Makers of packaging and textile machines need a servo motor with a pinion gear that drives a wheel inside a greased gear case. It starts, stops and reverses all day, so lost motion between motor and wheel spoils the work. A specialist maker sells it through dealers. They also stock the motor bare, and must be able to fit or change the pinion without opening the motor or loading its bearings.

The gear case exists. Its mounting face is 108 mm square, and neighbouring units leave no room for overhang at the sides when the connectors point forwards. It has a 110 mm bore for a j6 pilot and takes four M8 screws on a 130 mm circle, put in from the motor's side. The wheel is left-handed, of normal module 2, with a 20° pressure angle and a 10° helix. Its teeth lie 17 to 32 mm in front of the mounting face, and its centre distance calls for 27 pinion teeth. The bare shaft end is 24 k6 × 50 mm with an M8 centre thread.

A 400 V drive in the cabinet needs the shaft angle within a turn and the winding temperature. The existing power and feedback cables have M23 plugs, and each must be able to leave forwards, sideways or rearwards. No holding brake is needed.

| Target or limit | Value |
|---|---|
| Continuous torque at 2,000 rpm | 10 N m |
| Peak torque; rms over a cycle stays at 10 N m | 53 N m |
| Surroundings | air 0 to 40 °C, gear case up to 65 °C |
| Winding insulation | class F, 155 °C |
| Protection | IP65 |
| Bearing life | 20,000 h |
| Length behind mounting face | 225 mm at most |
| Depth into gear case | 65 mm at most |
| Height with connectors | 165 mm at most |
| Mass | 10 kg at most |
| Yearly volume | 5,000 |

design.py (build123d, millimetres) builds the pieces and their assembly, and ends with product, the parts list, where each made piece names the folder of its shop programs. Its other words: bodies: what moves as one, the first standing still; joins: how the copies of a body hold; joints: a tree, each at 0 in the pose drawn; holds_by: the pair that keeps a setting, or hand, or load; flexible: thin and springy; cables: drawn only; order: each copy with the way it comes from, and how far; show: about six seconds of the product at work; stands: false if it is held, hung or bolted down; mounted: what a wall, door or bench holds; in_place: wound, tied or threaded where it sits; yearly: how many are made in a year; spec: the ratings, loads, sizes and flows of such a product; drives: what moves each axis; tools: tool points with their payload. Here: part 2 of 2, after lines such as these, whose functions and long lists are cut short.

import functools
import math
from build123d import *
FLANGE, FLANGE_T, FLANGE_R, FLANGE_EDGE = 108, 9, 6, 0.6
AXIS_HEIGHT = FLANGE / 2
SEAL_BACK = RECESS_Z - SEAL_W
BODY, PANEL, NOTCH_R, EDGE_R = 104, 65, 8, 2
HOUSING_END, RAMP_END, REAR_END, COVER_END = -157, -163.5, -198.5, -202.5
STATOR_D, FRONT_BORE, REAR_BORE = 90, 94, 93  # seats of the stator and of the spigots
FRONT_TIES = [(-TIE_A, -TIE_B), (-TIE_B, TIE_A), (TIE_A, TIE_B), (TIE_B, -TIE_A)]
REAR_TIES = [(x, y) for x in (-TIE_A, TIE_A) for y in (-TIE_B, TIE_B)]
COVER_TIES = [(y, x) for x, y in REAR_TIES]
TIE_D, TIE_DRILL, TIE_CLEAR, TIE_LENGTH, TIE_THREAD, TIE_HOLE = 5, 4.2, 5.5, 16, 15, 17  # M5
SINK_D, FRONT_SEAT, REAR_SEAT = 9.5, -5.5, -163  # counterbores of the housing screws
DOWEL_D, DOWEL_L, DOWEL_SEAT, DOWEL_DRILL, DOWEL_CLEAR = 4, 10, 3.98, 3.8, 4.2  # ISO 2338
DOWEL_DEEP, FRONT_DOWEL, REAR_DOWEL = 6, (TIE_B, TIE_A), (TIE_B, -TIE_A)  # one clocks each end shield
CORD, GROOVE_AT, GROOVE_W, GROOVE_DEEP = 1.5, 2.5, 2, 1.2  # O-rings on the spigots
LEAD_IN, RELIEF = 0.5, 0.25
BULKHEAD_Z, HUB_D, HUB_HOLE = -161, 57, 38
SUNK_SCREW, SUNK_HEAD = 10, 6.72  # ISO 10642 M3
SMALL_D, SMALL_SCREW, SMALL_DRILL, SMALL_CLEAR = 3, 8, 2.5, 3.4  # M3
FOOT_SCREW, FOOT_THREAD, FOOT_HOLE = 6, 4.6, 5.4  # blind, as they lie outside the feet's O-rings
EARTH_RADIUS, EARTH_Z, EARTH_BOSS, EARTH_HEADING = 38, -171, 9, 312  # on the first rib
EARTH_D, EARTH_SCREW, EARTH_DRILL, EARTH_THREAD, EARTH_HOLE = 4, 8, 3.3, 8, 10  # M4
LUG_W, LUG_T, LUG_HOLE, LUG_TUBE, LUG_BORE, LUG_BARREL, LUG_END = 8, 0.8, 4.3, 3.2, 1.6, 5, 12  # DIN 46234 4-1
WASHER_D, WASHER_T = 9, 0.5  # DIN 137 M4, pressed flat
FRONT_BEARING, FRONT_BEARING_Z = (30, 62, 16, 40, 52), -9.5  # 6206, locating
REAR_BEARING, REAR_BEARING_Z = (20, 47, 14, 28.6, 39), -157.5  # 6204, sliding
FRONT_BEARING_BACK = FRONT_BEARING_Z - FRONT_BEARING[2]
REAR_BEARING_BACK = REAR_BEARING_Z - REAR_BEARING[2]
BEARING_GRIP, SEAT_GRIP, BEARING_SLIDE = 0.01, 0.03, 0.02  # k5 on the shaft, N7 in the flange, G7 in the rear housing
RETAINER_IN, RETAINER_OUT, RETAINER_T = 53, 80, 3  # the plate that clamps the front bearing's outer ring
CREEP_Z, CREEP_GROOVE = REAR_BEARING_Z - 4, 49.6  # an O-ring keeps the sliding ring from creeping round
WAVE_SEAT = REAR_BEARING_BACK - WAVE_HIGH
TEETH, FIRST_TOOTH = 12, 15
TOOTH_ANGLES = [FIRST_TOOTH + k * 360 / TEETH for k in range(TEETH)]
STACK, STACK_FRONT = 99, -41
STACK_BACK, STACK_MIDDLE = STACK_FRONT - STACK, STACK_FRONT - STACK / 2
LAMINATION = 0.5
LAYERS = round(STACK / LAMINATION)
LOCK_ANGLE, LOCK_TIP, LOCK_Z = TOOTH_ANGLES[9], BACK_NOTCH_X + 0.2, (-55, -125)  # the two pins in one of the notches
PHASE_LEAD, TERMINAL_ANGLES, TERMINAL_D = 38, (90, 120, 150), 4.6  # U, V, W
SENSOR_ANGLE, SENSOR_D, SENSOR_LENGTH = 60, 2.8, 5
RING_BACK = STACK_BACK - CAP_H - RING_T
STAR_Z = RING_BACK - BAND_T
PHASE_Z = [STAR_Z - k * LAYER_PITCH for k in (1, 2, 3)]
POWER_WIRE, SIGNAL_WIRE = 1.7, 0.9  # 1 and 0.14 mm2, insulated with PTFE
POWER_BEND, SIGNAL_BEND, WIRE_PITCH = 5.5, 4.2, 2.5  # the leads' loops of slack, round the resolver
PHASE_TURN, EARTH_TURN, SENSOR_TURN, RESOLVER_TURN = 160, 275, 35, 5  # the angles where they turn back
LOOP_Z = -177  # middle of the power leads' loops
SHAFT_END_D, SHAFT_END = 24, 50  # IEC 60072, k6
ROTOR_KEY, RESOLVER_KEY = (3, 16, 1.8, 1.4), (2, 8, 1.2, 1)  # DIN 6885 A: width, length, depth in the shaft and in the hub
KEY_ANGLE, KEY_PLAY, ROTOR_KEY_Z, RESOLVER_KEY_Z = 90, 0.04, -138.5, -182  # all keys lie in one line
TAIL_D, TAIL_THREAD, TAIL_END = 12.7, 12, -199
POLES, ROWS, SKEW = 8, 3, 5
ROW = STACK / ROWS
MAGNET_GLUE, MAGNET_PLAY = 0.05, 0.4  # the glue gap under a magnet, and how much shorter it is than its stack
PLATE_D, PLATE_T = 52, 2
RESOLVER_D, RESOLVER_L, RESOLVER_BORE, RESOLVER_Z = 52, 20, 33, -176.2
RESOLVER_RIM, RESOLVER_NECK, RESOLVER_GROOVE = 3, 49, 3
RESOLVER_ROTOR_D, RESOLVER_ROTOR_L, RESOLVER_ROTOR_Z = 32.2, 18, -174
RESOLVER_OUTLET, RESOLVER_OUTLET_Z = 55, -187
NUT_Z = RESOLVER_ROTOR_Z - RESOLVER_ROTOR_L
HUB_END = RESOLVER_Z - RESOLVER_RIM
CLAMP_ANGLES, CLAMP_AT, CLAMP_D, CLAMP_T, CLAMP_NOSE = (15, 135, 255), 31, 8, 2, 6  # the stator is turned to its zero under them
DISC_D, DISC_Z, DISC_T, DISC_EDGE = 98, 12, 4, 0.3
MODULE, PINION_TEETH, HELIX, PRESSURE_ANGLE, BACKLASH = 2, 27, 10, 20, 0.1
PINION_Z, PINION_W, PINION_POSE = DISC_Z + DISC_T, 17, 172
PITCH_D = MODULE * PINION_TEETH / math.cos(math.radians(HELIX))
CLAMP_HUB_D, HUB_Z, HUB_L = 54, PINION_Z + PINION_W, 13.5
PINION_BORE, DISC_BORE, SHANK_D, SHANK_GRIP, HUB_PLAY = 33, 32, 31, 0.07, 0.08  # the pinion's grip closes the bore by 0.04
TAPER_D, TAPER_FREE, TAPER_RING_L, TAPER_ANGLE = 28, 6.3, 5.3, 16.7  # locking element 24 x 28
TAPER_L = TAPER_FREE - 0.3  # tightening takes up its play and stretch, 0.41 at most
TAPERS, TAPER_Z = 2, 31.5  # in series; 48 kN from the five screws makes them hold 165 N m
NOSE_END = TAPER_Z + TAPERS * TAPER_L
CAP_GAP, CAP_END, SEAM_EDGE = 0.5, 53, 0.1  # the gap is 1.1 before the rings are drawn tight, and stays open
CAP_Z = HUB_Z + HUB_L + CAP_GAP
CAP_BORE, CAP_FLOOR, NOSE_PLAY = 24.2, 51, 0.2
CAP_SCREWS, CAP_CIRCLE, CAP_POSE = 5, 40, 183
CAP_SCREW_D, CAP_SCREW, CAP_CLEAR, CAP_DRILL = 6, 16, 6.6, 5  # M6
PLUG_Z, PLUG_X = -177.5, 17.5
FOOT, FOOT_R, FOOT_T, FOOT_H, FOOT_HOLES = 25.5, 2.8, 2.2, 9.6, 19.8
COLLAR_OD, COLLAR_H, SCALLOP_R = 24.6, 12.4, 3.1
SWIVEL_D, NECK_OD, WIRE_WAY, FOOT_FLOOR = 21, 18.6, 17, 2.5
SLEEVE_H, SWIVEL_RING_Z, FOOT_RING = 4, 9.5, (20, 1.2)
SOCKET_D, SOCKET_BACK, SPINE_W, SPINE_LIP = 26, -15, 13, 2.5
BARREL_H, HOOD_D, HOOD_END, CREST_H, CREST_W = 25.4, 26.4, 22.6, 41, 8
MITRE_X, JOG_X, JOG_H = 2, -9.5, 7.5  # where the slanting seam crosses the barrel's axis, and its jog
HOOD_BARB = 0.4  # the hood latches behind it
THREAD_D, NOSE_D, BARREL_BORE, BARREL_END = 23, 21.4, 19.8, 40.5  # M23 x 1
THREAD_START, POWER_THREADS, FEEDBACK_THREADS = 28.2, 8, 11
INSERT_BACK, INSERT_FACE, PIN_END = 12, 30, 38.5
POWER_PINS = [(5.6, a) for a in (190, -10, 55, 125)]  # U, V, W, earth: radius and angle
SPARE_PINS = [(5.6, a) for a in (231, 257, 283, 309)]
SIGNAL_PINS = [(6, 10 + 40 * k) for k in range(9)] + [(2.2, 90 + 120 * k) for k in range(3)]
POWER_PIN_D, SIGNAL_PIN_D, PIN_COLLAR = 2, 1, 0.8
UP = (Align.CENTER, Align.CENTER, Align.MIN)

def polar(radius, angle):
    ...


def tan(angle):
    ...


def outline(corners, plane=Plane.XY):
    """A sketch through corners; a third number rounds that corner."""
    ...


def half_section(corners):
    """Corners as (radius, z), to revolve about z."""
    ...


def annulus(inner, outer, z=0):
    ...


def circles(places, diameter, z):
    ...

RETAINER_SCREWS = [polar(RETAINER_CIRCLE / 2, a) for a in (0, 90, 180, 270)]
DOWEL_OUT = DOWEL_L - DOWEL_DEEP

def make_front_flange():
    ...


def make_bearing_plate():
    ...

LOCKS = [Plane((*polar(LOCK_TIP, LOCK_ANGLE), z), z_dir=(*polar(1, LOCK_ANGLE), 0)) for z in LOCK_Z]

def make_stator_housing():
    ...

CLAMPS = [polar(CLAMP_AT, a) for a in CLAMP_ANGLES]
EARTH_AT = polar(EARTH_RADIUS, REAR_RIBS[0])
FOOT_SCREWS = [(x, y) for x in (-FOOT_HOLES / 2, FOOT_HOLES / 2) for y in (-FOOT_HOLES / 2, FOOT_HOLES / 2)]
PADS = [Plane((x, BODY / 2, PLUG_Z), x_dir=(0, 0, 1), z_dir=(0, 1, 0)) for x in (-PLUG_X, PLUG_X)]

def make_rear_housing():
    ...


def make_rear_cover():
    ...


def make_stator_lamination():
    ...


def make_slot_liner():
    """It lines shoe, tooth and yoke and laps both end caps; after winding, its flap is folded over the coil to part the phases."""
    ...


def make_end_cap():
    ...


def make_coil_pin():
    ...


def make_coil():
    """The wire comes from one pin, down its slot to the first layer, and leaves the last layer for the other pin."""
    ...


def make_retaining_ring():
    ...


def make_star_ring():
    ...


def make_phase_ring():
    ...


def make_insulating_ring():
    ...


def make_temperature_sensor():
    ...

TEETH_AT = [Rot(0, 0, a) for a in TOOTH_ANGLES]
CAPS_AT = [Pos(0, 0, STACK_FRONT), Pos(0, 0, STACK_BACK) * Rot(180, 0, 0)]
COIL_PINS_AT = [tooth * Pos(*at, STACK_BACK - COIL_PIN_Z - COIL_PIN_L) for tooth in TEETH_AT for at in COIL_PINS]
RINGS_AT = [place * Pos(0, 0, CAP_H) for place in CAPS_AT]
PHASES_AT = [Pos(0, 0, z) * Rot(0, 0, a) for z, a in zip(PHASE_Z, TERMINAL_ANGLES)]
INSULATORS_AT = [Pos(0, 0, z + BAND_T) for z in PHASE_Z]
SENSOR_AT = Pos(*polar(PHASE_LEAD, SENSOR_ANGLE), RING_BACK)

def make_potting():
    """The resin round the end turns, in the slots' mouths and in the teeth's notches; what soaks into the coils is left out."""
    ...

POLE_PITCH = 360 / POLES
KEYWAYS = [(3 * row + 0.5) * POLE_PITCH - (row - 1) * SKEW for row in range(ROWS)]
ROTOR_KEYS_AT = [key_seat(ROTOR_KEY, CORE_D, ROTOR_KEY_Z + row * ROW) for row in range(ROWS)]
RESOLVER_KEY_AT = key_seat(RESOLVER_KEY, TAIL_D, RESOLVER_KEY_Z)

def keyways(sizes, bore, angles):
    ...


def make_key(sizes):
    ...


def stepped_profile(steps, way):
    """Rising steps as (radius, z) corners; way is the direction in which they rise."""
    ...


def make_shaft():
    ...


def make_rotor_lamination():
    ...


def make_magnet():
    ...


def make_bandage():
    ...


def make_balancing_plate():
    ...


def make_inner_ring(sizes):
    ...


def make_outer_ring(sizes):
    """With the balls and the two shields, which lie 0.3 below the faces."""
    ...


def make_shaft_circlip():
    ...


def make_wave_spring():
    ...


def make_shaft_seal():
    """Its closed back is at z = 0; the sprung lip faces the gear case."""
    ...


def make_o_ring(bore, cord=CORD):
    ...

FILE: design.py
def make_resolver_stator():
    r, neck, bore = RESOLVER_D / 2, RESOLVER_NECK / 2, RESOLVER_BORE / 2
    with BuildPart() as stator:
        revolve(half_section([
            (bore, -1), (r - 2, -1), (r - 2, 0), (r - 0.3, 0), (r, -0.3), (r, -RESOLVER_RIM), (neck, -RESOLVER_RIM),
            (neck, -RESOLVER_RIM - RESOLVER_GROOVE), (r, -RESOLVER_RIM - RESOLVER_GROOVE), (r, -RESOLVER_L), (r - 1.5, -RESOLVER_L),
            (r - 1.5, 4 - RESOLVER_L), (r - 2.5, 4 - RESOLVER_L), (r - 2.5, 1 - RESOLVER_L, 2), (bore + 1, 1 - RESOLVER_L, 2),
            (bore + 1, 4 - RESOLVER_L), (bore, 4 - RESOLVER_L)]), Axis.Z)
        # grommet of the six leads
        with BuildSketch(Plane((*polar(r - 1, RESOLVER_OUTLET), RESOLVER_OUTLET_Z - RESOLVER_Z), z_dir=(*polar(1, RESOLVER_OUTLET), 0))):
            Circle(2.6)
        extrude(amount=2)
    return stator.part


def make_resolver_rotor():
    r, bore = RESOLVER_ROTOR_D / 2, (TAIL_D + BEARING_SLIDE) / 2
    with BuildPart() as rotor:
        revolve(half_section([(bore, 0), (9.5, 0), (9.5, -3), (r, -3), (r, -8), (r - 1.5, -8), (r - 1.5, -10), (r, -10), (r, -15),
                              (r - 1, -15), (r - 1, -17, 1.5), (9.5, -17), (9.5, -RESOLVER_ROTOR_L), (bore, -RESOLVER_ROTOR_L)]), Axis.Z)
        extrude(keyways(RESOLVER_KEY, TAIL_D, [KEY_ANGLE]), amount=-RESOLVER_ROTOR_L, mode=Mode.SUBTRACT)
    return rotor.part


def make_resolver_clamp():
    with BuildPart() as clamp:
        with BuildSketch():
            Circle(CLAMP_D / 2)
            Rectangle(CLAMP_NOSE, CLAMP_D, align=(Align.MAX, Align.CENTER))
            fillet([v for v in vertices() if v.X < -CLAMP_D / 2], 1)
            Circle(SMALL_CLEAR / 2, mode=Mode.SUBTRACT)
        extrude(amount=CLAMP_T)
    return clamp.part


def make_earth_terminal():
    neck = Plane.YZ.offset(LUG_END - LUG_BARREL)
    with BuildPart() as lug:
        with BuildSketch():
            Circle(LUG_W / 2)
            Rectangle(WASHER_D / 2, LUG_W, align=(Align.MIN, Align.CENTER))
            Circle(LUG_HOLE / 2, mode=Mode.SUBTRACT)
        extrude(amount=LUG_T)
        with BuildSketch(Plane.YZ.offset(WASHER_D / 2)):
            Rectangle(LUG_W, LUG_T, align=(Align.CENTER, Align.MIN))
        with BuildSketch(neck):
            Rectangle(LUG_TUBE, LUG_TUBE, align=(Align.CENTER, Align.MIN))
        loft()
        with BuildSketch(neck):
            with Locations((0, LUG_TUBE / 2)):
                RectangleRounded(LUG_TUBE, LUG_TUBE, LUG_TUBE / 2 - 0.2)
                Circle(LUG_BORE / 2, mode=Mode.SUBTRACT)
        extrude(amount=LUG_BARREL)
    return lug.part


def make_earth_washer():
    with BuildPart() as washer:
        extrude(annulus(LUG_HOLE / 2, WASHER_D / 2), amount=WASHER_T)
    return washer.part


# ---------------------------------------------------------------- pinion group


def make_slinger_disc():
    with BuildPart() as disc:
        extrude(annulus(DISC_BORE / 2, DISC_D / 2), amount=DISC_T)
        chamfer(disc.edges().filter_by(GeomType.CIRCLE), DISC_EDGE)
    return disc.part


def pinion_sketch():
    """Involute teeth in the transverse plane, one on +x."""
    pitch = PITCH_D / 2
    tip, root = pitch + MODULE, pitch - 1.25 * MODULE
    pressure = math.atan(tan(PRESSURE_ANGLE) / math.cos(math.radians(HELIX)))
    base = pitch * math.cos(pressure)

    def half_angle(radius):
        roll = math.acos(min(base / radius, 1))
        return math.degrees(math.pi / 2 / PINION_TEETH - BACKLASH / 2 / pitch + math.tan(pressure) - pressure - math.tan(roll) + roll)

    radii = [root, base, (base + pitch) / 2, pitch, (pitch + tip) / 2, tip]
    step = 360 / PINION_TEETH
    with BuildSketch() as teeth:
        with BuildLine():
            for k in range(PINION_TEETH):
                rising, falling = ([polar(r, k * step + side * half_angle(r)) for r in radii] for side in (-1, 1))
                Spline(*rising)
                ThreePointArc(rising[-1], polar(tip, k * step), falling[-1])
                Spline(*falling)
                ThreePointArc(falling[0], polar(root, (k + 0.5) * step), polar(root, (k + 1) * step - half_angle(root)))
        make_face()
    return teeth.sketch


PINION_TWIST = math.degrees(PINION_W * tan(HELIX) / (PITCH_D / 2))


def make_pinion():
    bore = PINION_BORE / 2
    with BuildPart() as pinion:
        add(Solid.extrude_linear_with_rotation(pinion_sketch().face(), (0, 0, 0), (0, 0, PINION_W), PINION_TWIST))
        revolve(half_section([(0, 0), (bore + LEAD_IN, 0), (bore, LEAD_IN), (bore, PINION_W - 1), (bore + 1, PINION_W), (0, PINION_W)]), Axis.Z, mode=Mode.SUBTRACT)
    return pinion.part


CAP_SCREWS_AT = [polar(CAP_CIRCLE / 2, CAP_POSE + k * 360 / CAP_SCREWS) for k in range(CAP_SCREWS)]


def hub_steps():
    return [(SHANK_D, 0, LEAD_IN), (DISC_BORE + SHANK_GRIP, DISC_Z - 1, LEAD_IN), (PINION_BORE + SHANK_GRIP, PINION_Z, LEAD_IN), (CLAMP_HUB_D, HUB_Z, 0.2)]


def make_hub():
    bore, seat, end = (SHAFT_END_D + HUB_PLAY) / 2, TAPER_D / 2, HUB_Z + HUB_L
    with BuildPart() as hub:
        revolve(half_section([*stepped_profile(hub_steps(), 1), (CLAMP_HUB_D / 2, end - SEAM_EDGE), (CLAMP_HUB_D / 2 - SEAM_EDGE, end),
                              (seat + LEAD_IN, end), (seat, end - LEAD_IN), (seat, TAPER_Z), (bore, TAPER_Z), (bore, 0.8), (bore + 0.8, 0)]), Axis.Z)
        extrude(circles(CAP_SCREWS_AT, CAP_SCREW_D, HUB_Z), amount=HUB_L, mode=Mode.SUBTRACT)
    return hub.part


def make_taper_ring(outer):
    """The two rings of the locking element, drawn tight: each lies 0.01 into its seat."""
    bore, seat = SHAFT_END_D / 2 - 0.01, TAPER_D / 2 + 0.01
    cone = lambda z: (bore + seat) / 2 + (z - TAPER_L / 2) * tan(TAPER_ANGLE)
    start, end = (0, TAPER_RING_L) if outer else (TAPER_L - TAPER_RING_L, TAPER_L)
    with BuildPart() as ring:
        back = seat if outer else bore
        revolve(half_section([(back, start), (back, end), (cone(end), end), (cone(start), start)]), Axis.Z)
        chamfer(ring.edges().filter_by(GeomType.CIRCLE).group_by(SortBy.RADIUS)[-1 if outer else 0], 0.2)
    return ring.part


def make_clamp_cap():
    r, nose, bore, tip = CLAMP_HUB_D / 2, (TAPER_D - NOSE_PLAY) / 2, CAP_BORE / 2, NOSE_END
    with BuildPart() as cap:
        revolve(half_section([(bore + 0.3, tip), (nose - 0.3, tip), (nose, tip + 0.3), (nose, CAP_Z), (r - SEAM_EDGE, CAP_Z), (r, CAP_Z + SEAM_EDGE),
                              (r, CAP_END - LEAD_IN), (r - LEAD_IN, CAP_END), (0, CAP_END), (0, CAP_FLOOR),
                              (bore, CAP_FLOOR), (bore, tip + 0.3)]), Axis.Z)
        extrude(circles(CAP_SCREWS_AT, CAP_CLEAR, CAP_Z), amount=CAP_END - CAP_Z, mode=Mode.SUBTRACT)
    return cap.part


# ---------------------------------------------------------------- receptacles

BARREL_PLANE = Plane((0, 0, BARREL_H), x_dir=(0, 1, 0), z_dir=(1, 0, 0))
BARREL_AXIS = Axis((0, 0, BARREL_H), (1, 0, 0))


def barrel_section(corners):
    """Corners as (radius, x), to revolve about the barrel's axis."""
    return outline([(x, BARREL_H + r) for r, x in corners], Plane.XZ)


def make_foot():
    with BuildPart() as foot:
        with BuildSketch():
            RectangleRounded(FOOT, FOOT, FOOT_R)
        extrude(amount=FOOT_H)
        chamfer(foot.faces().sort_by(Axis.Z)[-1].edges(), 0.4)
        Cylinder(COLLAR_OD / 2 - 0.6, COLLAR_H, align=UP)
        with BuildSketch():
            with PolarLocations(COLLAR_OD / 2 - 0.8, 4, 45):
                Rectangle(2.6, 12)
            Circle(COLLAR_OD / 2 + 0.8, mode=Mode.INTERSECT)
        extrude(amount=COLLAR_H)
        with BuildSketch(Plane.XY.offset(FOOT_T)):
            with Locations(*[(math.copysign(FOOT / 2, x), math.copysign(FOOT / 2, y)) for x, y in FOOT_SCREWS]):
                RectangleRounded(FOOT - FOOT_HOLES + 2 * SCALLOP_R, FOOT - FOOT_HOLES + 2 * SCALLOP_R, SCALLOP_R)
        extrude(amount=COLLAR_H, mode=Mode.SUBTRACT)
        extrude(circles(FOOT_SCREWS, 3.2, 0), amount=FOOT_T, mode=Mode.SUBTRACT)
        revolve(half_section([(0, 0), (NECK_OD / 2 + 0.5, 0), (NECK_OD / 2 + 0.5, 1), (NECK_OD / 2, 1), (NECK_OD / 2, FOOT_FLOOR),
                              (SWIVEL_D / 2, FOOT_FLOOR), (SWIVEL_D / 2, COLLAR_H), (0, COLLAR_H)]), Axis.Z, mode=Mode.SUBTRACT)
        extrude(annulus(FOOT_RING[0] / 2 - 0.3, FOOT_RING[0] / 2 + FOOT_RING[1] + 0.3), amount=0.8 * FOOT_RING[1], mode=Mode.SUBTRACT)
    return foot.part


def make_friction_sleeve():
    with BuildPart() as sleeve:
        extrude(annulus(NECK_OD / 2 - 0.1, SWIVEL_D / 2, FOOT_FLOOR), amount=SLEEVE_H)
    return sleeve.part


def under_seam():
    """Seen from the side: what lies below and behind the elbow's slanting seam, which jogs once near the top."""
    jog = BARREL_H + JOG_H
    barb = [(JOG_X + 3, jog), (JOG_X + 1.5, jog + HOOD_BARB), (JOG_X + 1.5, jog)]
    return outline([(MITRE_X + BARREL_H, 0), (MITRE_X - JOG_H, jog), *barb, (JOG_X, jog), (SOCKET_BACK, CREST_H), (SOCKET_BACK, CREST_H + 1),
                    (-FOOT, CREST_H + 1), (-FOOT, 0)], Plane.XZ)


def wire_room():
    with BuildPart() as room:
        Cylinder(WIRE_WAY / 2, BARREL_H, align=UP)
        with Locations((0, 0, BARREL_H)):
            Sphere(WIRE_WAY / 2 + 0.3)
        revolve(barrel_section([(0, 0), (WIRE_WAY / 2 + 0.1, 0), (WIRE_WAY / 2 + 0.1, INSERT_BACK), (BARREL_BORE / 2, INSERT_BACK),
                                (BARREL_BORE / 2, HOOD_END), (0, HOOD_END)]), BARREL_AXIS)
    return room.part

def make_socket():
    """The lower half of the elbow; its neck turns in the foot and is beaded over below it."""
    bore, neck, swivel, r = WIRE_WAY / 2, NECK_OD / 2 - 0.05, SWIVEL_D / 2 - 0.05, SOCKET_D / 2
    jog, spine = BARREL_H + JOG_H, SPINE_W / 2
    with BuildPart() as facets:
        for side in (-1, 1):
            extrude(outline([(-1, side * (r + 1)), (-1, side * (r - 0.2)), (SOCKET_BACK, side * (spine - 1)), (SOCKET_BACK, side * (r + 1))]),
                    amount=CREST_H, dir=(0, 0, 1))
        extrude(outline([(0, BARREL_H), (-10, COLLAR_H + 1), (-FOOT, COLLAR_H + 1), (-FOOT, CREST_H), (0, CREST_H)], Plane.XZ),
                amount=FOOT, both=True, mode=Mode.INTERSECT)
    with BuildPart() as socket:
        with BuildSketch(Plane.XY.offset(COLLAR_H)):
            Circle(r)
            with Locations((SOCKET_BACK / 2, 0)):
                RectangleRounded(-SOCKET_BACK, SPINE_W, 3)
        extrude(amount=CREST_H - COLLAR_H)
        with BuildSketch(BARREL_PLANE.offset(MITRE_X + 3)):
            Circle(HOOD_D / 2)
        extrude(amount=HOOD_D / 2)
        extrude(under_seam(), amount=FOOT, both=True, mode=Mode.INTERSECT)
        extrude(outline([(-r - 1, COLLAR_H), (r + 1, COLLAR_H), (r + 1, jog - 3), (CREST_W / 2, CREST_H, 2), (-CREST_W / 2, CREST_H, 2), (-r - 1, jog - 3)],
                        Plane.YZ), amount=FOOT, both=True, mode=Mode.INTERSECT)
        with BuildSketch(Plane.XY.offset(COLLAR_H)):  # the spine runs on down, past the foot's collar
            with Locations((SOCKET_BACK / 2, 0)):
                RectangleRounded(-SOCKET_BACK, SPINE_W, 3)
            Circle(COLLAR_OD / 2 + 1, mode=Mode.SUBTRACT)
        extrude(amount=-SPINE_LIP)
        add(facets.part, mode=Mode.SUBTRACT)
        extrude(circles(FOOT_SCREWS, 2 * SCALLOP_R - 0.2, 0), amount=CREST_H, mode=Mode.SUBTRACT)  # flutes that let the foot's screws pass
        revolve(half_section([(bore, 0.2), (neck + 0.4, 0.2), (neck + 0.4, 0.95), (neck, 0.95), (neck, FOOT_FLOOR + SLEEVE_H + 0.2),
                              (swivel, FOOT_FLOOR + SLEEVE_H + 0.2), (swivel, SWIVEL_RING_Z - 0.75), (swivel - 0.75, SWIVEL_RING_Z - 0.75),
                              (swivel - 0.75, SWIVEL_RING_Z + 0.75), (swivel, SWIVEL_RING_Z + 0.75), (swivel, COLLAR_H), (bore, COLLAR_H)]), Axis.Z)
        add(wire_room(), mode=Mode.SUBTRACT)
    return socket.part


def make_hood():
    """The upper half of the elbow, which carries the barrel."""
    r = HOOD_D / 2
    with BuildPart() as hood:
        revolve(barrel_section([(0, SOCKET_BACK), (r, SOCKET_BACK), (r, HOOD_END - 0.4), (r - 0.4, HOOD_END), (0, HOOD_END)]), BARREL_AXIS)
        for x, top in ((SOCKET_BACK, CREST_H), (HOOD_END - 0.4, BARREL_H + r + 0.1)):  # the crest rises toward the back
            with BuildSketch(Plane.YZ.offset(x)):
                with Locations((0, top - 4)):
                    RectangleRounded(CREST_W, 8, 2)
        loft(ruled=True)
        # grip flutes and spanner flats
        for start, end, angles in ((-4.5, 19.5, (30, 47, 133, 150)), (12, 21, (-30, 210))):
            with Locations(*[BARREL_PLANE.location * Pos(*polar(r + 0.5, angle), start) for angle in angles]):
                Cylinder(1, end - start, align=UP, mode=Mode.SUBTRACT)
        with Locations(*[(12.2, side * (r + 0.2), BARREL_H) for side in (-1, 1)]):
            Box(6.4, 2.2, 12, mode=Mode.SUBTRACT)
        extrude(under_seam(), amount=FOOT, both=True, mode=Mode.SUBTRACT)
        add(wire_room(), mode=Mode.SUBTRACT)
    return hood.part


def make_barrel(threads):
    """M23 x 1; the power barrel has a plain nose, three flats for the quick lock, and a narrow one on each side."""
    r, root, nose = THREAD_D / 2, THREAD_D / 2 - 0.55, NOSE_D / 2
    crests = [corner for k in range(threads) for corner in ((root, THREAD_START + k), (r, THREAD_START + k + 0.4), (r, THREAD_START + k + 0.6))]
    with BuildPart() as barrel:
        revolve(barrel_section([
            (WIRE_WAY / 2, INSERT_BACK), (BARREL_BORE / 2, INSERT_BACK), (BARREL_BORE / 2, HOOD_END), (r - 0.2, HOOD_END), (r - 0.2, 25.6),
            (nose - 0.3, 25.8), (nose - 0.3, 26.8), (r, 27), (r, 28), *crests, (nose, THREAD_START + threads), (nose, BARREL_END - 0.3),
            (nose - 0.3, BARREL_END), (BARREL_BORE / 2, BARREL_END), (BARREL_BORE / 2, INSERT_FACE), (WIRE_WAY / 2, INSERT_FACE)]), BARREL_AXIS)
        if threads == POWER_THREADS:
            with BuildSketch(BARREL_PLANE.offset(26.8)):
                with PolarLocations(nose + 1.05, 3, 135):
                    Rectangle(2, 4)
                with PolarLocations(root + 1.05, 2):
                    Rectangle(2, 3)
            extrude(amount=BARREL_END, mode=Mode.SUBTRACT)
        with BuildSketch(BARREL_PLANE.offset(INSERT_FACE)):
            with Locations((0, BARREL_BORE / 2 - 0.3)):
                Rectangle(2, 1.4)  # the plug's key
        extrude(amount=BARREL_END - INSERT_FACE - 1)
    return barrel.part


def make_contact_carrier(pins):
    with BuildPart() as carrier:
        with BuildSketch(BARREL_PLANE.offset(INSERT_BACK)):
            Circle(WIRE_WAY / 2)
            for places, diameter in pins:
                with Locations(*[polar(*place) for place in places]):
                    Circle((diameter + PIN_COLLAR) / 2, mode=Mode.SUBTRACT)
        extrude(amount=INSERT_FACE - INSERT_BACK)
    return carrier.part


def make_pin(diameter):
    with BuildPart() as pin:
        r, collar = diameter / 2, (diameter + PIN_COLLAR) / 2
        revolve(half_section([(0, INSERT_BACK), (collar, INSERT_BACK), (collar, INSERT_FACE), (r, INSERT_FACE),
                              (r, PIN_END - r), (r / 3, PIN_END), (0, PIN_END)]), Axis.Z)
    return pin.part


# ---------------------------------------------------------------- screws


def screw(head, diameter, length, key, key_top, key_depth):
    """head: (radius, z) corners from the shank up to the axis."""
    with BuildPart() as part:
        r = diameter / 2
        revolve(half_section([(0, -length), (r * 0.76, -length), (r, diameter * 0.12 - length), *head]), Axis.Z)
        with BuildSketch(Plane.XY.offset(key_top)):
            RegularPolygon(key / 2, 6, major_radius=False)
        extrude(amount=-key_depth, mode=Mode.SUBTRACT)
    return part.part


def make_cap_screw(diameter, length):
    head, key = {3: (5.5, 2.5), 4: (7, 3), 5: (8.5, 4), 6: (10, 5)}[diameter]
    corners = [(diameter / 2, 0), (head / 2, 0), (head / 2, 0.9 * diameter), (0.45 * head, diameter), (0, diameter)]
    return screw(corners, diameter, length, key, diameter, 0.55 * diameter)


def make_button_screw(length):
    return screw([(1.5, 0), (2.85, 0), (2.85, 0.25), (2.6, 0.7), (2, 1.3), (1.3, 1.65), (0, 1.65)], 3, length, 2, 1.65, 1.1)


def make_countersunk_screw(length):
    return screw([(1.5, 1.5 - SUNK_HEAD / 2), (SUNK_HEAD / 2, 0), (0, 0)], 3, length, 2, 0, 1.3)


def make_dowel():
    with BuildPart() as dowel:
        Cylinder(DOWEL_D / 2, DOWEL_L, align=UP)
        chamfer(dowel.edges().filter_by(GeomType.CIRCLE), 0.4)
    return dowel.part


def make_resolver_nut():
    with BuildPart() as nut:
        with BuildSketch():
            RegularPolygon(9, 6, major_radius=False)
            Circle(TAIL_THREAD / 2, mode=Mode.SUBTRACT)
        extrude(amount=6)
        revolve(half_section([(0, 0), (9, 0), (10.4, 1.1), (10.4, 4.9), (9, 6), (0, 6)]), Axis.Z, mode=Mode.INTERSECT)
    return nut.part


# ---------------------------------------------------------------- assembly

MOTOR = Plane((0, 0, AXIS_HEIGHT), x_dir=(0, 1, 0), z_dir=(1, 0, 0)).location
BACKWARD = Rot(180, 0, 0)
POWER, FEEDBACK = (MOTOR * pad.location for pad in PADS)
ROWS_AT = [Pos(0, 0, STACK_FRONT - (row + 1) * ROW) * Rot(0, 0, KEY_ANGLE - KEYWAYS[row]) for row in range(ROWS)]
ROW_LAYERS = LAYERS // ROWS
EARTH_PLACE = Pos(*EARTH_AT, EARTH_Z) * Rot(0, 0, EARTH_HEADING) * BACKWARD


def at(z, x=0, y=0):
    return MOTOR * Pos(x, y, z)


def pin_place(receptacle, pin):
    return receptacle * BARREL_PLANE.location * Pos(*polar(*pin))


def copies(name, first, last=None):
    return [f"{name}-{n}" for n in range(first, (last or first) + 1)]


def put(names, way, travel):
    return {"put": [names] if isinstance(names, str) else names, "from": way, "travel": travel}


def across(angle):
    """The way straight out from the shaft at that angle."""
    return [0, *polar(1, angle)]


FRONT, REAR, ABOVE = [1, 0, 0], [-1, 0, 0], [0, 0, 1]
TOOTH_PACKS = [copies("Stator lamination", t * LAYERS + 1, (t + 1) * LAYERS) for t in range(TEETH)]
ROTOR_PACKS = [copies("Rotor lamination", row * ROW_LAYERS + 1, (row + 1) * ROW_LAYERS) for row in range(ROWS)]
POWER_HOOD = ["Power hood-1", "Power barrel-1", "Power contact carrier-1", *copies("Power pin", 1, 4), *copies("Spare pin", 1, 4)]
FEEDBACK_HOOD = ["Feedback hood-1", "Feedback barrel-1", "Feedback contact carrier-1", *copies("Signal pin", 1, 12)]


def stacked(pack):
    return [put(lamination, FRONT, 5) for lamination in pack]


def tooth_steps(t):
    return [*stacked(TOOTH_PACKS[t]),
            put(f"End cap-{2 * t + 1}", FRONT, 10), put(f"End cap-{2 * t + 2}", REAR, 10), put(copies("Coil pin", 2 * t + 1, 2 * t + 2), REAR, 10),
            put(f"Slot liner-{2 * t + 1}", across(TOOTH_ANGLES[t] + 90), 15), put(f"Slot liner-{2 * t + 2}", across(TOOTH_ANGLES[t] - 90), 15),
            {"put": [f"Coil-{t + 1}"], "in_place": "wound"}]


def point(x, y, z, heading=(0, 0, -1)):
    """A place and heading on a wire's way, given on the shaft's axis."""
    return ["frame", [z, x, AXIS_HEIGHT + y], [heading[2], heading[0], heading[1]]]


def wire(diameter, colour, start, side, pin):
    """From its start, up through a receptacle's foot and round its elbow into the back of a pin."""
    elbow, (u, v), bend = ("power elbow", "feedback elbow")[side > 0], polar(*pin), 9
    x, z, top = side * PLUG_X + u, PLUG_Z - v, BODY / 2
    inside = [point(x, top + BARREL_H - bend, z, (0, 1, 0)), point(x, top + BARREL_H + v, PLUG_Z + bend, (0, 0, 1)),
              point(x, top + BARREL_H + v, PLUG_Z + INSERT_BACK, (0, 0, 1))]
    return {"d": diameter, "finish": f"{colour} plastic",
            "through": [*start, point(x, top - 7, z, (0, 1, 0)), point(x, top, z, (0, 1, 0)), *[[elbow, *p[1:]] for p in inside]]}


def around(radius, angle, z, way):
    """A place on a wire that runs round the shaft; way is +1 toward rising angles."""
    return point(*polar(radius, angle), z, (*polar(way, angle + 90), 0))


def hairpin(radius, turn, z_out, z_back, way):
    """A turn back in a wire that runs round the shaft."""
    reach = math.degrees((z_out - z_back) / 2 / radius)
    return [around(radius, turn, z_out, way), point(*polar(radius, turn + way * reach), (z_out + z_back) / 2), around(radius, turn, z_back, -way)]


def stator_lead(radius, angle, z, bend, turn, z_out, z_back):
    """Out of the potting, through its window, and round a loop that lets the elbow turn and its hood be drawn off."""
    way = math.copysign(1, turn - angle)
    return [point(*polar(radius, angle), z), point(*polar(radius, angle), z_out + bend),
            around(radius, angle + way * math.degrees(bend / radius), z_out, way), *hairpin(radius, turn, z_out, z_back, way)]


def phase_lead(k):
    half = POWER_BEND + k * WIRE_PITCH
    return stator_lead(PHASE_LEAD, TERMINAL_ANGLES[k], PHASE_Z[k], POWER_BEND, PHASE_TURN, LOOP_Z + half, LOOP_Z - half)


def earth_lead():
    """It has the most slack, so it is the last to pull tight."""
    end, z_back = (EARTH_PLACE * Pos(LUG_END, 0, LUG_TUBE / 2)).position, LOOP_Z - POWER_BEND - 3 * WIRE_PITCH
    return [point(*end, (*polar(1, EARTH_HEADING), 0)), *hairpin(PHASE_LEAD, EARTH_TURN, end.Z, z_back, 1),
            *[around(PHASE_LEAD, a, z_back, -1) for a in ((EARTH_TURN + PHASE_TURN) / 2, PHASE_TURN)]]


def sensor_lead(side):
    return stator_lead(PHASE_LEAD + side * (SIGNAL_WIRE + 0.1) / 2, SENSOR_ANGLE, RING_BACK, SIGNAL_BEND, SENSOR_TURN,
                       BULKHEAD_Z - SIGNAL_BEND, BULKHEAD_Z - 3 * SIGNAL_BEND)


def resolver_lead(place):
    """The six leads keep their places in the bundle: out of the grommet, round the resolver, and back along the wall."""
    (aside, along), grommet = polar(SIGNAL_WIRE + 0.1, place), RESOLVER_D / 2 + 1
    z, inner, outer = RESOLVER_OUTLET_Z - along, grommet + SIGNAL_BEND - aside, grommet + 3 * SIGNAL_BEND + aside
    start, apex = RESOLVER_OUTLET - math.degrees(aside / grommet), RESOLVER_TURN - math.degrees((outer - inner) / (outer + inner))
    return [point(*polar(grommet, start), z, (*polar(1, RESOLVER_OUTLET), 0)),
            around(inner, RESOLVER_OUTLET - math.degrees(SIGNAL_BEND / grommet), z, -1), around(inner, RESOLVER_TURN, z, -1),
            point(*polar((inner + outer) / 2, apex), z, (*polar(1, apex), 0)), around(outer, RESOLVER_TURN, z, 1), around(outer, RESOLVER_OUTLET - 10, z, 1)]


RESOLVER_WIRES = [("red", 0, 0), ("white", 60, 1), ("yellow", 120, 2), ("blue", 180, 3), ("black", 240, 4), ("orange", 300, 9)]  # colour, place, pin

if __name__ == "__main__":
    stator_lamination, rotor_lamination, magnet = make_stator_lamination(), make_rotor_lamination(), make_magnet()
    liner, end_cap, coil, retaining_ring = make_slot_liner(), make_end_cap(), make_coil(), make_retaining_ring()
    phase_ring, insulating_ring, plate, clamp = make_phase_ring(), make_insulating_ring(), make_balancing_plate(), make_resolver_clamp()
    foot, sleeve, socket, hood = make_foot(), make_friction_sleeve(), make_socket(), make_hood()
    outer_taper, inner_taper = make_taper_ring(outer=True), make_taper_ring(outer=False)
    power_pin, signal_pin = make_pin(POWER_PIN_D), make_pin(SIGNAL_PIN_D)
    housing_screw, clamp_screw = make_cap_screw(TIE_D, TIE_LENGTH), make_cap_screw(CAP_SCREW_D, CAP_SCREW)
    resolver_screw, foot_screw, sunk_screw = make_cap_screw(SMALL_D, SMALL_SCREW), make_button_screw(FOOT_SCREW), make_countersunk_screw(SUNK_SCREW)
    coil_pin, dowel, rotor_key = make_coil_pin(), make_dowel(), make_key(ROTOR_KEY)
    rear_o_ring, foot_o_ring, swivel_o_ring = make_o_ring(REAR_BORE - 2 * CORD), make_o_ring(*FOOT_RING), make_o_ring(SWIVEL_D - 2, 1)
    assembly = Compound(children=[
        *[at(STACK_BACK + k * LAMINATION) * tooth * stator_lamination for tooth in TEETH_AT for k in range(LAYERS)],  # Stator lamination
        *[MOTOR * row * Pos(0, 0, k * LAMINATION) * rotor_lamination for row in ROWS_AT for k in range(ROW_LAYERS)],  # Rotor lamination
        MOTOR * make_front_flange(),  # Front flange-1
        MOTOR * make_stator_housing(),  # Stator housing-1
        MOTOR * make_rear_housing(),  # Rear housing-1
        MOTOR * make_rear_cover(),  # Rear cover-1
        *[at(FRONT_SEAT, *tie) * housing_screw for tie in FRONT_TIES],  # Housing screw
        *[at(REAR_SEAT, *tie) * BACKWARD * housing_screw for tie in REAR_TIES],  # Housing screw
        *[at(COVER_END, *tie) * BACKWARD * sunk_screw for tie in COVER_TIES],  # Cover screw
        *[place * dowel for place in (at(-FLANGE_T - DOWEL_DEEP, *FRONT_DOWEL), at(HOUSING_END - DOWEL_OUT, *REAR_DOWEL))],  # Housing dowel
        *[MOTOR * lock.location * dowel for lock in LOCKS],  # Stator pin
        at(-FLANGE_T - GROOVE_AT) * make_o_ring(FRONT_BORE - 2 * CORD),  # Front O-ring-1
        at(HOUSING_END + GROOVE_AT) * rear_o_ring,  # Rear O-ring-1
        at(REAR_END + GROOVE_AT) * rear_o_ring,  # Rear O-ring-2
        *[at(STACK_MIDDLE) * tooth * side * liner for tooth in TEETH_AT for side in (Pos(), BACKWARD)],  # Slot liner
        *[MOTOR * tooth * end * end_cap for tooth in TEETH_AT for end in CAPS_AT],  # End cap
        *[MOTOR * place * coil_pin for place in COIL_PINS_AT],  # Coil pin
        *[at(STACK_MIDDLE) * tooth * coil for tooth in TEETH_AT],  # Coil
        *[MOTOR * place * retaining_ring for place in RINGS_AT],  # Retaining ring
        at(STAR_Z) * make_star_ring(),  # Star ring-1
        *[MOTOR * place * insulating_ring for place in INSULATORS_AT],  # Insulating ring
        *[MOTOR * place * phase_ring for place in PHASES_AT],  # Phase ring
        MOTOR * SENSOR_AT * make_temperature_sensor(),  # Temperature sensor-1
        MOTOR * make_potting(),  # Potting-1
        MOTOR * make_shaft(),  # Shaft-1
        *[MOTOR * seat.location * rotor_key for seat in ROTOR_KEYS_AT],  # Rotor key
        MOTOR * RESOLVER_KEY_AT.location * make_key(RESOLVER_KEY),  # Resolver key-1
        *[at(z) * plate for z in (STACK_FRONT, STACK_BACK - PLATE_T)],  # Balancing plate
        *[MOTOR * row * Rot(0, 0, k * POLE_PITCH) * Pos(0, 0, MAGNET_PLAY / 2) * magnet for row in ROWS_AT for k in range(POLES)],  # Magnet
        at(STACK_BACK) * make_bandage(),  # Bandage-1
        at(FRONT_BEARING_BACK) * make_inner_ring(FRONT_BEARING),  # Front bearing inner ring-1
        at(FRONT_BEARING_BACK) * make_outer_ring(FRONT_BEARING),  # Front bearing outer ring-1
        at(FRONT_BEARING_BACK) * BACKWARD * make_bearing_plate(),  # Bearing plate-1
        *[at(FRONT_BEARING_BACK - RETAINER_T, *place) * BACKWARD * sunk_screw for place in RETAINER_SCREWS],  # Bearing screw
        at(FRONT_BEARING_Z) * make_shaft_circlip(),  # Shaft circlip-1
        at(SEAL_BACK) * make_shaft_seal(),  # Shaft seal-1
        at(REAR_BEARING_BACK) * make_inner_ring(REAR_BEARING),  # Rear bearing inner ring-1
        at(REAR_BEARING_BACK) * make_outer_ring(REAR_BEARING),  # Rear bearing outer ring-1
        at(CREEP_Z) * make_o_ring(REAR_BEARING[1]),  # Bearing O-ring-1
        at(WAVE_SEAT) * make_wave_spring(),  # Wave spring-1
        at(RESOLVER_Z) * make_resolver_stator(),  # Resolver stator-1
        at(RESOLVER_ROTOR_Z) * make_resolver_rotor(),  # Resolver rotor-1
        at(NUT_Z) * BACKWARD * make_resolver_nut(),  # Resolver nut-1
        *[at(HUB_END - CLAMP_T) * Rot(0, 0, a) * Pos(CLAMP_AT, 0) * clamp for a in CLAMP_ANGLES],  # Resolver clamp
        *[at(HUB_END - CLAMP_T, *place) * BACKWARD * resolver_screw for place in CLAMPS],  # Resolver screw
        MOTOR * EARTH_PLACE * make_earth_terminal(),  # Earth terminal-1
        MOTOR * EARTH_PLACE * Pos(0, 0, LUG_T) * make_earth_washer(),  # Earth washer-1
        MOTOR * EARTH_PLACE * Pos(0, 0, LUG_T + WASHER_T) * make_cap_screw(EARTH_D, EARTH_SCREW),  # Earth screw-1
        *[place * Pos(0, 0, 0.4 * FOOT_RING[1]) * foot_o_ring for place in (POWER, FEEDBACK)],  # Foot O-ring
        *[place * Pos(*hole, FOOT_T) * foot_screw for place in (POWER, FEEDBACK) for hole in FOOT_SCREWS],  # Foot screw
        POWER * foot,  # Power foot-1
        POWER * sleeve,  # Power friction sleeve-1
        POWER * Pos(0, 0, SWIVEL_RING_Z) * swivel_o_ring,  # Power swivel seal-1
        POWER * socket,  # Power socket-1
        POWER * hood,  # Power hood-1
        POWER * make_barrel(POWER_THREADS),  # Power barrel-1
        POWER * make_contact_carrier([(POWER_PINS, POWER_PIN_D), (SPARE_PINS, SIGNAL_PIN_D)]),  # Power contact carrier-1
        *[pin_place(POWER, pin) * power_pin for pin in POWER_PINS],  # Power pin
        *[pin_place(POWER, pin) * signal_pin for pin in SPARE_PINS],  # Spare pin
        FEEDBACK * foot,  # Feedback foot-1
        FEEDBACK * sleeve,  # Feedback friction sleeve-1
        FEEDBACK * Pos(0, 0, SWIVEL_RING_Z) * swivel_o_ring,  # Feedback swivel seal-1
        FEEDBACK * socket,  # Feedback socket-1
        FEEDBACK * hood,  # Feedback hood-1
        FEEDBACK * make_barrel(FEEDBACK_THREADS),  # Feedback barrel-1
        FEEDBACK * make_contact_carrier([(SIGNAL_PINS, SIGNAL_PIN_D)]),  # Feedback contact carrier-1
        *[pin_place(FEEDBACK, pin) * signal_pin for pin in SIGNAL_PINS],  # Signal pin
        MOTOR * make_hub(),  # Hub-1
        at(PINION_Z) * Rot(0, 0, PINION_POSE - PINION_TWIST) * make_pinion(),  # Pinion-1
        at(DISC_Z) * make_slinger_disc(),  # Slinger disc-1
        *[at(TAPER_Z + k * TAPER_L) * outer_taper for k in range(TAPERS)],  # Outer taper ring
        *[at(TAPER_Z + k * TAPER_L) * inner_taper for k in range(TAPERS)],  # Inner taper ring
        MOTOR * make_clamp_cap(),  # Clamp cap-1
        *[at(CAP_END, *place) * clamp_screw for place in CAP_SCREWS_AT],  # Clamp screw
    ])

PAINT = "#383e44 paint"
POWER_UNIT = "M23 rotatable angled power receptacle, 8 pins, 630 V, 30 A, for 130 C"
FEEDBACK_UNIT = "M23 rotatable angled signal receptacle, 12 pins, 160 V, 7 A, for 130 C"
FRONT_UNIT = "ball bearing 6206-2Z C3, 30 x 62 x 16, polyurea grease for 160 C"
REAR_UNIT = "ball bearing 6204-2Z C3, 20 x 47 x 14, polyurea grease for 160 C"
RESOLVER_UNIT = "frameless resolver size 21, two poles, 7 V, 10 kHz"
TAPER_UNIT = "taper locking element 24 x 28 x 6.3"

product = {
    "name": "Servo motor with helical pinion",
    "yearly": 5000,
    "pieces": {
        "Front flange": {"folder": "front_flange", "material": "aluminium A356", "finish": PAINT},
        "Stator housing": {"folder": "stator_housing", "material": "aluminium 6061-T6", "finish": PAINT},
        "Rear housing": {"folder": "rear_housing", "material": "aluminium A356", "finish": PAINT},
        "Rear cover": {"folder": "rear_cover", "material": "aluminium A380", "finish": PAINT},
        "Stator lamination": {"folder": "stator_lamination", "material": "electrical steel M400-50A", "finish": "grey steel"},
        # all that touches the winding bears class F, 155 C; aramid paper and PPS are flame-retardant to UL 94 V0 by nature
        "Slot liner": {"folder": "slot_liner", "material": "aramid paper", "finish": "white plastic"},
        "End cap": {"folder": "end_cap", "material": "PPS-GF40", "finish": "#d8d2bc plastic"},
        "Retaining ring": {"folder": "retaining_ring", "material": "PPS-GF40", "finish": "#d8d2bc plastic"},
        "Star ring": {"folder": "star_ring", "material": "copper", "finish": "copper"},
        "Phase ring": {"folder": "phase_ring", "material": "copper", "finish": "copper"},
        "Insulating ring": {"folder": "insulating_ring", "material": "aramid paper", "finish": "white plastic"},
        "Shaft": {"folder": "shaft", "material": "alloy steel 42CrMo4", "finish": "bright steel"},
        "Rotor lamination": {"folder": "rotor_lamination", "material": "electrical steel M400-50A", "finish": "grey steel"},
        "Balancing plate": {"folder": "balancing_plate", "material": "stainless steel 304", "finish": "stainless steel"},
        "Bearing plate": {"folder": "bearing_plate", "material": "structural steel S355", "finish": "zinc steel"},
        "Resolver clamp": {"folder": "resolver_clamp", "material": "structural steel S355", "finish": "zinc steel"},
        "Hub": {"folder": "hub", "material": "alloy steel 42CrMo4", "finish": "steel"},
        "Pinion": {"folder": "pinion", "material": "case-hardening steel 16MnCr5", "finish": "steel"},
        "Slinger disc": {"folder": "slinger_disc", "material": "structural steel S355", "finish": "steel"},
        "Clamp cap": {"folder": "clamp_cap", "material": "alloy steel 42CrMo4", "finish": "steel"},
        # wire, resin and tape are bought, and wound or poured in the works. A coil's turns are drawn as one solid
        "Coil": {"bought": "enamelled copper wire 0.355, class F, 250 turns wound on the tooth", "material": "copper", "finish": "copper", "grams": 55},
        "Coil pin": {"bought": "square terminal pin 0.8 x 0.8 x 12, tinned", "material": "brass", "finish": "tin", "grams": 0.06},
        "Potting": {"bought": "epoxy potting resin, class F", "material": "epoxy resin", "finish": "#5a4632 plastic", "grams": 150},
        "Temperature sensor": {"bought": "PT1000 temperature sensor, sleeved, two leads", "material": "epoxy resin", "finish": "white plastic", "grams": 0.2},
        "Magnet": {"bought": "NdFeB arc magnet N45UH, R26.3 x R22.3 x 15.6 x 32.6", "material": "neodymium", "finish": "nickel", "grams": 15.6},
        "Bandage": {"bought": "glass fibre banding tape with resin, 0.3 thick", "material": "glass fibre tape", "finish": "#8a7a4a plastic", "grams": 9},
        "Front bearing inner ring": {"bought": FRONT_UNIT, "material": "bearing steel", "finish": "bright steel", "grams": 60},
        "Front bearing outer ring": {"bought": FRONT_UNIT, "material": "bearing steel", "finish": "bright steel", "grams": 140},
        "Rear bearing inner ring": {"bought": REAR_UNIT, "material": "bearing steel", "finish": "bright steel", "grams": 32},
        "Rear bearing outer ring": {"bought": REAR_UNIT, "material": "bearing steel", "finish": "bright steel", "grams": 78},
        "Shaft circlip": {"bought": "shaft circlip DIN 471 30 x 1.5, groove 28.6 x 1.6", "material": "spring steel", "finish": "blackened spring steel", "grams": 3.2, "flexible": True},
        "Wave spring": {"bought": "wave spring washer for bearing 6204, 46.6 x 39.2 x 0.6, 90 N", "material": "spring steel", "finish": "bright steel", "grams": 2.3, "flexible": True},
        "Shaft seal": {"bought": "rotary shaft seal 30 x 55 x 7, type A, FKM", "material": "rubber FKM", "finish": "#7a3f36 rubber", "grams": 20},
        "Front O-ring": {"bought": "ORING 91x1.5", "material": "rubber FKM"},
        "Rear O-ring": {"bought": "ORING 90x1.5", "material": "rubber FKM"},
        "Bearing O-ring": {"bought": "ORING 47x1.5", "material": "rubber FKM"},
        "Housing dowel": {"bought": "ISO2338 4x10"},
        "Stator pin": {"bought": "ISO2338 4x10"},
        "Rotor key": {"bought": "parallel key DIN6885 A 3 x 3 x 16, steel C45", "material": "steel C45", "finish": "bright steel", "grams": 1.08},
        "Resolver key": {"bought": "parallel key DIN6885 A 2 x 2 x 8, steel C45", "material": "steel C45", "finish": "bright steel", "grams": 0.24},
        "Resolver stator": {"bought": RESOLVER_UNIT, "material": "steel", "finish": "stainless steel", "grams": 130},
        "Resolver rotor": {"bought": RESOLVER_UNIT, "material": "steel", "finish": "#5f7d2c paint", "grams": 60},
        "Resolver nut": {"bought": "ISO4035 M12x1"},
        "Earth terminal": {"bought": "bare ring terminal DIN 46234 4-1, 0.5 to 1 mm2, M4", "material": "copper, tinned", "finish": "tin", "grams": 0.7},
        **{f"{side} {part}": {"bought": unit, "material": material, "finish": finish, "grams": grams}
           for side, unit, insert in (("Power", POWER_UNIT, "#7a3a28 plastic"), ("Feedback", FEEDBACK_UNIT, "#b8b070 plastic"))
           for part, material, finish, grams in (
               ("foot", "zinc", PAINT, 15), ("friction sleeve", "rubber FKM", "black rubber", 0.6), ("swivel seal", "rubber FKM", "black rubber", 0.1),
               ("socket", "zinc", PAINT, 35), ("hood", "zinc", PAINT, 38), ("barrel", "brass", "nickel", 22), ("contact carrier", "PA6-GF30 V0", insert, 5))},

        "Power pin": {"bought": POWER_UNIT, "material": "brass", "finish": "gold", "grams": 1.1},
        "Spare pin": {"bought": POWER_UNIT, "material": "brass", "finish": "gold", "grams": 0.4},
        "Signal pin": {"bought": FEEDBACK_UNIT, "material": "brass", "finish": "gold", "grams": 0.4},
        "Foot O-ring": {"bought": "ORING 20x1.2", "material": "rubber FKM"},
        "Outer taper ring": {"bought": TAPER_UNIT, "material": "spring steel", "finish": "bright steel", "grams": 4},
        "Inner taper ring": {"bought": TAPER_UNIT, "material": "spring steel", "finish": "bright steel", "grams": 4},
        # all screws but the earth screw go in with thread locker; the joins list it only where it does the holding
        "Housing screw": {"bought": "ISO4762 M5x16"},
        "Cover screw": {"bought": "ISO10642 M3x10", "finish": PAINT},
        "Bearing screw": {"bought": "ISO10642 M3x10"},
        "Resolver screw": {"bought": "ISO4762 M3x8"},
        "Earth washer": {"bought": "DIN137 M4"},
        "Earth screw": {"bought": "ISO4762 M4x8"},
        "Foot screw": {"bought": "ISO7380 M3x6", "finish": PAINT},
        "Clamp screw": {"bought": "ISO4762 M6x16", "finish": "blackened steel"},  # class 12.9, 11 N m
    },
    "bodies": {
        "frame": ["Stator housing-1"],
        "rotor": ["Shaft-1", *copies("Balancing plate", 1, 2), *copies("Rotor lamination", 1, LAYERS), *copies("Magnet", 1, POLES * ROWS), "Bandage-1",
                  "Front bearing inner ring-1", "Rear bearing inner ring-1", "Shaft circlip-1", "Resolver rotor-1", "Resolver nut-1",
                  *copies("Rotor key", 1, ROWS), "Resolver key-1",
                  "Hub-1", "Pinion-1", "Slinger disc-1", *copies("Outer taper ring", 1, TAPERS), *copies("Inner taper ring", 1, TAPERS),
                  "Clamp cap-1", *copies("Clamp screw", 1, CAP_SCREWS)],
        "power elbow": ["Power socket-1", "Power swivel seal-1", *POWER_HOOD],
        "feedback elbow": ["Feedback socket-1", "Feedback swivel seal-1", *FEEDBACK_HOOD],
    },
    "joins": [
        # laminations are bonded by their baking varnish
        *[[a, b, "glue"] for pack in TOOTH_PACKS + ROTOR_PACKS for a, b in zip(pack, pack[1:])],
        *[[pack[LAYERS // 3], "Stator housing-1", "glue"] for pack in TOOTH_PACKS],
        *[[pin, "Stator housing-1", "press"] for pin in copies("Stator pin", 1, 2) + copies("Housing dowel", 1, 2)],
        ["Potting-1", "Stator housing-1", "glue"],
        *[[piece, "Potting-1", "glue"] for piece in copies("Coil", 1, TEETH) + copies("End cap", 1, 2 * TEETH) + copies("Retaining ring", 1, 2)],
        # end caps and sensor are pushed into their holes, and the resin then bonds them there
        *[[f"End cap-{2 * t + 1}", TOOTH_PACKS[t][-1], "glue"] for t in range(TEETH)],
        ["Temperature sensor-1", "Retaining ring-2", "glue"],
        *[[f"Coil pin-{2 * t + n}", piece, how] for t in range(TEETH) for n, ring in ((1, f"Phase ring-{t % 3 + 1}"), (2, "Star ring-1"))
          for piece, how in ((f"End cap-{2 * t + 2}", "press"), (f"Coil-{t + 1}", "solder"), (ring, "solder"))],
        *[[piece, "Shaft-1", "press"] for piece in copies("Rotor lamination", 1, LAYERS) + copies("Balancing plate", 1, 2)],  # on the knurl
        *[[f"Magnet-{row * POLES + k + 1}", ROTOR_PACKS[row][ROW_LAYERS // 2], "glue"] for row in range(ROWS) for k in range(POLES)],
        *[["Bandage-1", piece, "glue"] for piece in copies("Magnet", 1, POLES * ROWS)],
        ["Front bearing inner ring-1", "Shaft-1", "press"], ["Rear bearing inner ring-1", "Shaft-1", "press"],
        ["Front bearing outer ring-1", "Front flange-1", "press"],
        ["Shaft seal-1", "Front flange-1", "press"],  # its rubber coat is 0.3 oversize, and is drawn as fitted
        ["Resolver nut-1", "Shaft-1", "glue"],  # thread locker, as the shaft reverses
        *[[piece, "Rear housing-1", "glue"] for piece in copies("Resolver screw", 1, 3)],  # thread locker, as they get only 0.25 N m
        *[[f"{side} {a}-1", f"{side} {b}-1", how] for side in ("Power", "Feedback")
          for a, b, how in (("hood", "socket", "snap"), ("barrel", "hood", "press"), ("contact carrier", "barrel", "press"))],
        *[[pin, hood[2], "press"] for hood in (POWER_HOOD, FEEDBACK_HOOD) for pin in hood[3:]],
        ["Pinion-1", "Hub-1", "press"], ["Slinger disc-1", "Hub-1", "press"],
        *[[f"{side} taper ring-{k + 1}", seat, "press"] for k in range(TAPERS) for side, seat in (("Inner", "Shaft-1"), ("Outer", "Hub-1"))],
    ],
    "joints": [
        {"name": "shaft", "type": "hinge", "on": "frame", "moves": "rotor", "at": [0, 0, AXIS_HEIGHT], "axis": FRONT},
        # each elbow turns until it meets the other one
        {"name": "power swivel", "type": "hinge", "on": "frame", "moves": "power elbow", "at": list(POWER.position), "axis": ABOVE,
         "range": [-219, 14], "holds_by": ["Power friction sleeve-1", "Power socket-1"]},
        {"name": "feedback swivel", "type": "hinge", "on": "frame", "moves": "feedback elbow", "at": list(FEEDBACK.position), "axis": ABOVE,
         "range": [-14, 219], "holds_by": ["Feedback friction sleeve-1", "Feedback socket-1"]},
    ],
    "drives": [{"joint": "shaft", "by": ["Coil-1", "Magnet-1"], "rated": 10, "peak": 53, "speed": 12000, "brake": False}],
    "tools": [{"on": "Pinion-1", "at": [PINION_Z + PINION_W / 2, -PITCH_D / 2, AXIS_HEIGHT], "payload_kg": 37}],
    # The drive stands in the machine's cabinet, with the fuses, the current limit, the thermal trip and safe torque off.
    # Each lead ends in a crimped contact, which clips into the keyed carrier of its receptacle and can be released from it.
    # Power, from the drive's inverter: 3 x 400 V, 4.7 A at standstill, 27 A peak. Power pins 1 to 3, 1 mm2 wires, phase rings U, V, W,
    #   four coils in parallel on each, star ring. Power pin 4, 1 mm2 wire, earth terminal on the rear housing. No brake: four pins are spare.
    # Resolver, from the drive's feedback input: 7 V, 10 kHz, 50 mA. Six 0.14 mm2 wires for excitation, sine and cosine.
    # Temperature sensor, from the same input: 1 mA. Two 0.14 mm2 wires.
    "cables": [
        *[wire(POWER_WIRE, colour, phase_lead(k), -1, POWER_PINS[k]) for k, colour in enumerate(("black", "brown", "grey"))],
        wire(POWER_WIRE, "#8fb52a", earth_lead(), -1, POWER_PINS[3]),
        *[wire(SIGNAL_WIRE, colour, resolver_lead(place), 1, SIGNAL_PINS[pin]) for colour, place, pin in RESOLVER_WIRES],
        wire(SIGNAL_WIRE, "white", sensor_lead(-1), 1, SIGNAL_PINS[6]),
        wire(SIGNAL_WIRE, "red", sensor_lead(1), 1, SIGNAL_PINS[7]),
    ],
    "order": [
        *[{"group": f"tooth {t + 1}", "steps": tooth_steps(t)} for t in range(TEETH)],
        {"group": "stator", "steps": [
            *[put(f"@tooth {t + 1}", FRONT, 130) for t in range(TEETH)],
            put("Retaining ring-1", FRONT, 15), put("Retaining ring-2", REAR, 15), put("Temperature sensor-1", REAR, 15), put("Star ring-1", REAR, 15),
            *[put(f"{ring}-{n}", REAR, 15) for n in (1, 2, 3) for ring in ("Insulating ring", "Phase ring")]]},
        put("Stator housing-1", ABOVE, 120), put("Housing dowel-1", FRONT, 15), put("Housing dowel-2", REAR, 15),
        put(copies("Stator pin", 1, 2), across(LOCK_ANGLE), 15), put("@stator", FRONT, 160), {"put": ["Potting-1"], "in_place": "poured"},
        *[{"group": f"rotor stack {row + 1}", "steps": stacked(ROTOR_PACKS[row])} for row in range(ROWS)],
        {"group": "rotor", "steps": [
            put("Shaft-1", FRONT, 50), put([*copies("Rotor key", 1, ROWS), "Resolver key-1"], across(KEY_ANGLE), 10), put("Balancing plate-1", REAR, 170),
            *[put(f"@rotor stack {row + 1}", REAR, 170) for row in range(ROWS)], put("Balancing plate-2", REAR, 70),
            *[put(f"Magnet-{row * POLES + k + 1}", across(k * POLE_PITCH + KEY_ANGLE - KEYWAYS[row]), 15) for row in range(ROWS) for k in range(POLES)],
            {"put": ["Bandage-1"], "in_place": "wound"},
            # the rear bearing is pressed on by its inner ring, while the bare shaft end stands on the anvil
            put(["Rear bearing inner ring-1", "Rear bearing outer ring-1"], REAR, 50)]},
        {"group": "front end", "steps": [
            put("Front flange-1", FRONT, 50), put(["Front bearing inner ring-1", "Front bearing outer ring-1"], REAR, 30),
            put("Bearing plate-1", REAR, 15), put(copies("Bearing screw", 1, 4), REAR, 20), put("Front O-ring-1", REAR, 25), put("@rotor", REAR, 90),
            put("Shaft circlip-1", FRONT, 65), put("Shaft seal-1", FRONT, 65)]},
        put("@front end", FRONT, 200), put(copies("Housing screw", 1, 4), FRONT, 30),
        {"group": "rear end", "steps": [put("Rear housing-1", REAR, 50), put("Rear O-ring-1", FRONT, 15), put("Wave spring-1", FRONT, 30), put("Bearing O-ring-1", FRONT, 25)]},
        put("@rear end", REAR, 60), put(copies("Housing screw", 5, 8), REAR, 60),
        put(["Resolver stator-1", "Resolver rotor-1"], REAR, 35), put("Resolver nut-1", REAR, 15),
        *[{"put": [f"Resolver clamp-{n + 1}"], "path": [[0, *polar(2, a)], [-30, 0, 0]]} for n, a in enumerate(CLAMP_ANGLES)],
        put(copies("Resolver screw", 1, 3), REAR, 35), put("Earth terminal-1", REAR, 35), put("Earth washer-1", REAR, 35), put("Earth screw-1", REAR, 40),
        put(copies("Foot O-ring", 1, 2), ABOVE, 10),
        *[put([f"{side} {part}-1" for part in ("foot", "friction sleeve", "swivel seal", "socket")], ABOVE, 20) for side in ("Power", "Feedback")],
        put(copies("Foot screw", 1, 8), ABOVE, 50), put(POWER_HOOD, FRONT, 40), put(FEEDBACK_HOOD, FRONT, 40),
        {"group": "cover", "steps": [put("Rear cover-1", REAR, 20), put("Rear O-ring-2", FRONT, 10)]},
        put("@cover", REAR, 20), put(copies("Cover screw", 1, 4), REAR, 20),
        # the locking elements go into the hub on the bench, under the cap and its loose screws; these are tightened once the group is on the shaft
        {"group": "pinion", "steps": [
            put("Hub-1", FRONT, 20), put("Pinion-1", REAR, 40), put("Slinger disc-1", REAR, 25),
            *[put([f"Outer taper ring-{k + 1}", f"Inner taper ring-{k + 1}"], FRONT, 25) for k in range(TAPERS)],
            put("Clamp cap-1", FRONT, 20), put(copies("Clamp screw", 1, CAP_SCREWS), FRONT, 25)]},
        put("@pinion", FRONT, 60),
    ],
    "show": [
        {"move": {"shaft": 90}, "seconds": 0.7}, {"move": {"shaft": 180}, "seconds": 0.7}, {"move": {"shaft": -180}, "seconds": 1.2},
        {"move": {"shaft": 720}, "seconds": 2.4, "steady": True},
        {"move": {"power swivel": -120, "feedback swivel": 120}, "seconds": 0.8}, {"move": {"power swivel": 0, "feedback swivel": 0}, "seconds": 0.8},
    ],
    "stands": False,
    "mounted": ["Front flange-1"],  # on the machine's gear case, which encloses disc and pinion
    "spec": {
        "size": [261.5, FLANGE, 147],
        "grams": 8200,  # 7.4 kg for the motor, and an estimate of 0.8 kg for the pinion group
        "mates": [["Front flange-1", "PCD 130"], ["Shaft-1", "M8"]],
        "volts": 400, "watts": 2090, "ip": 65,
        "loads": [{"joint": "shaft", "newton_metres": 53}, {"on": "Pinion-1", "newtons": 2100, "way": [0, 0, -1]}],
    },
}
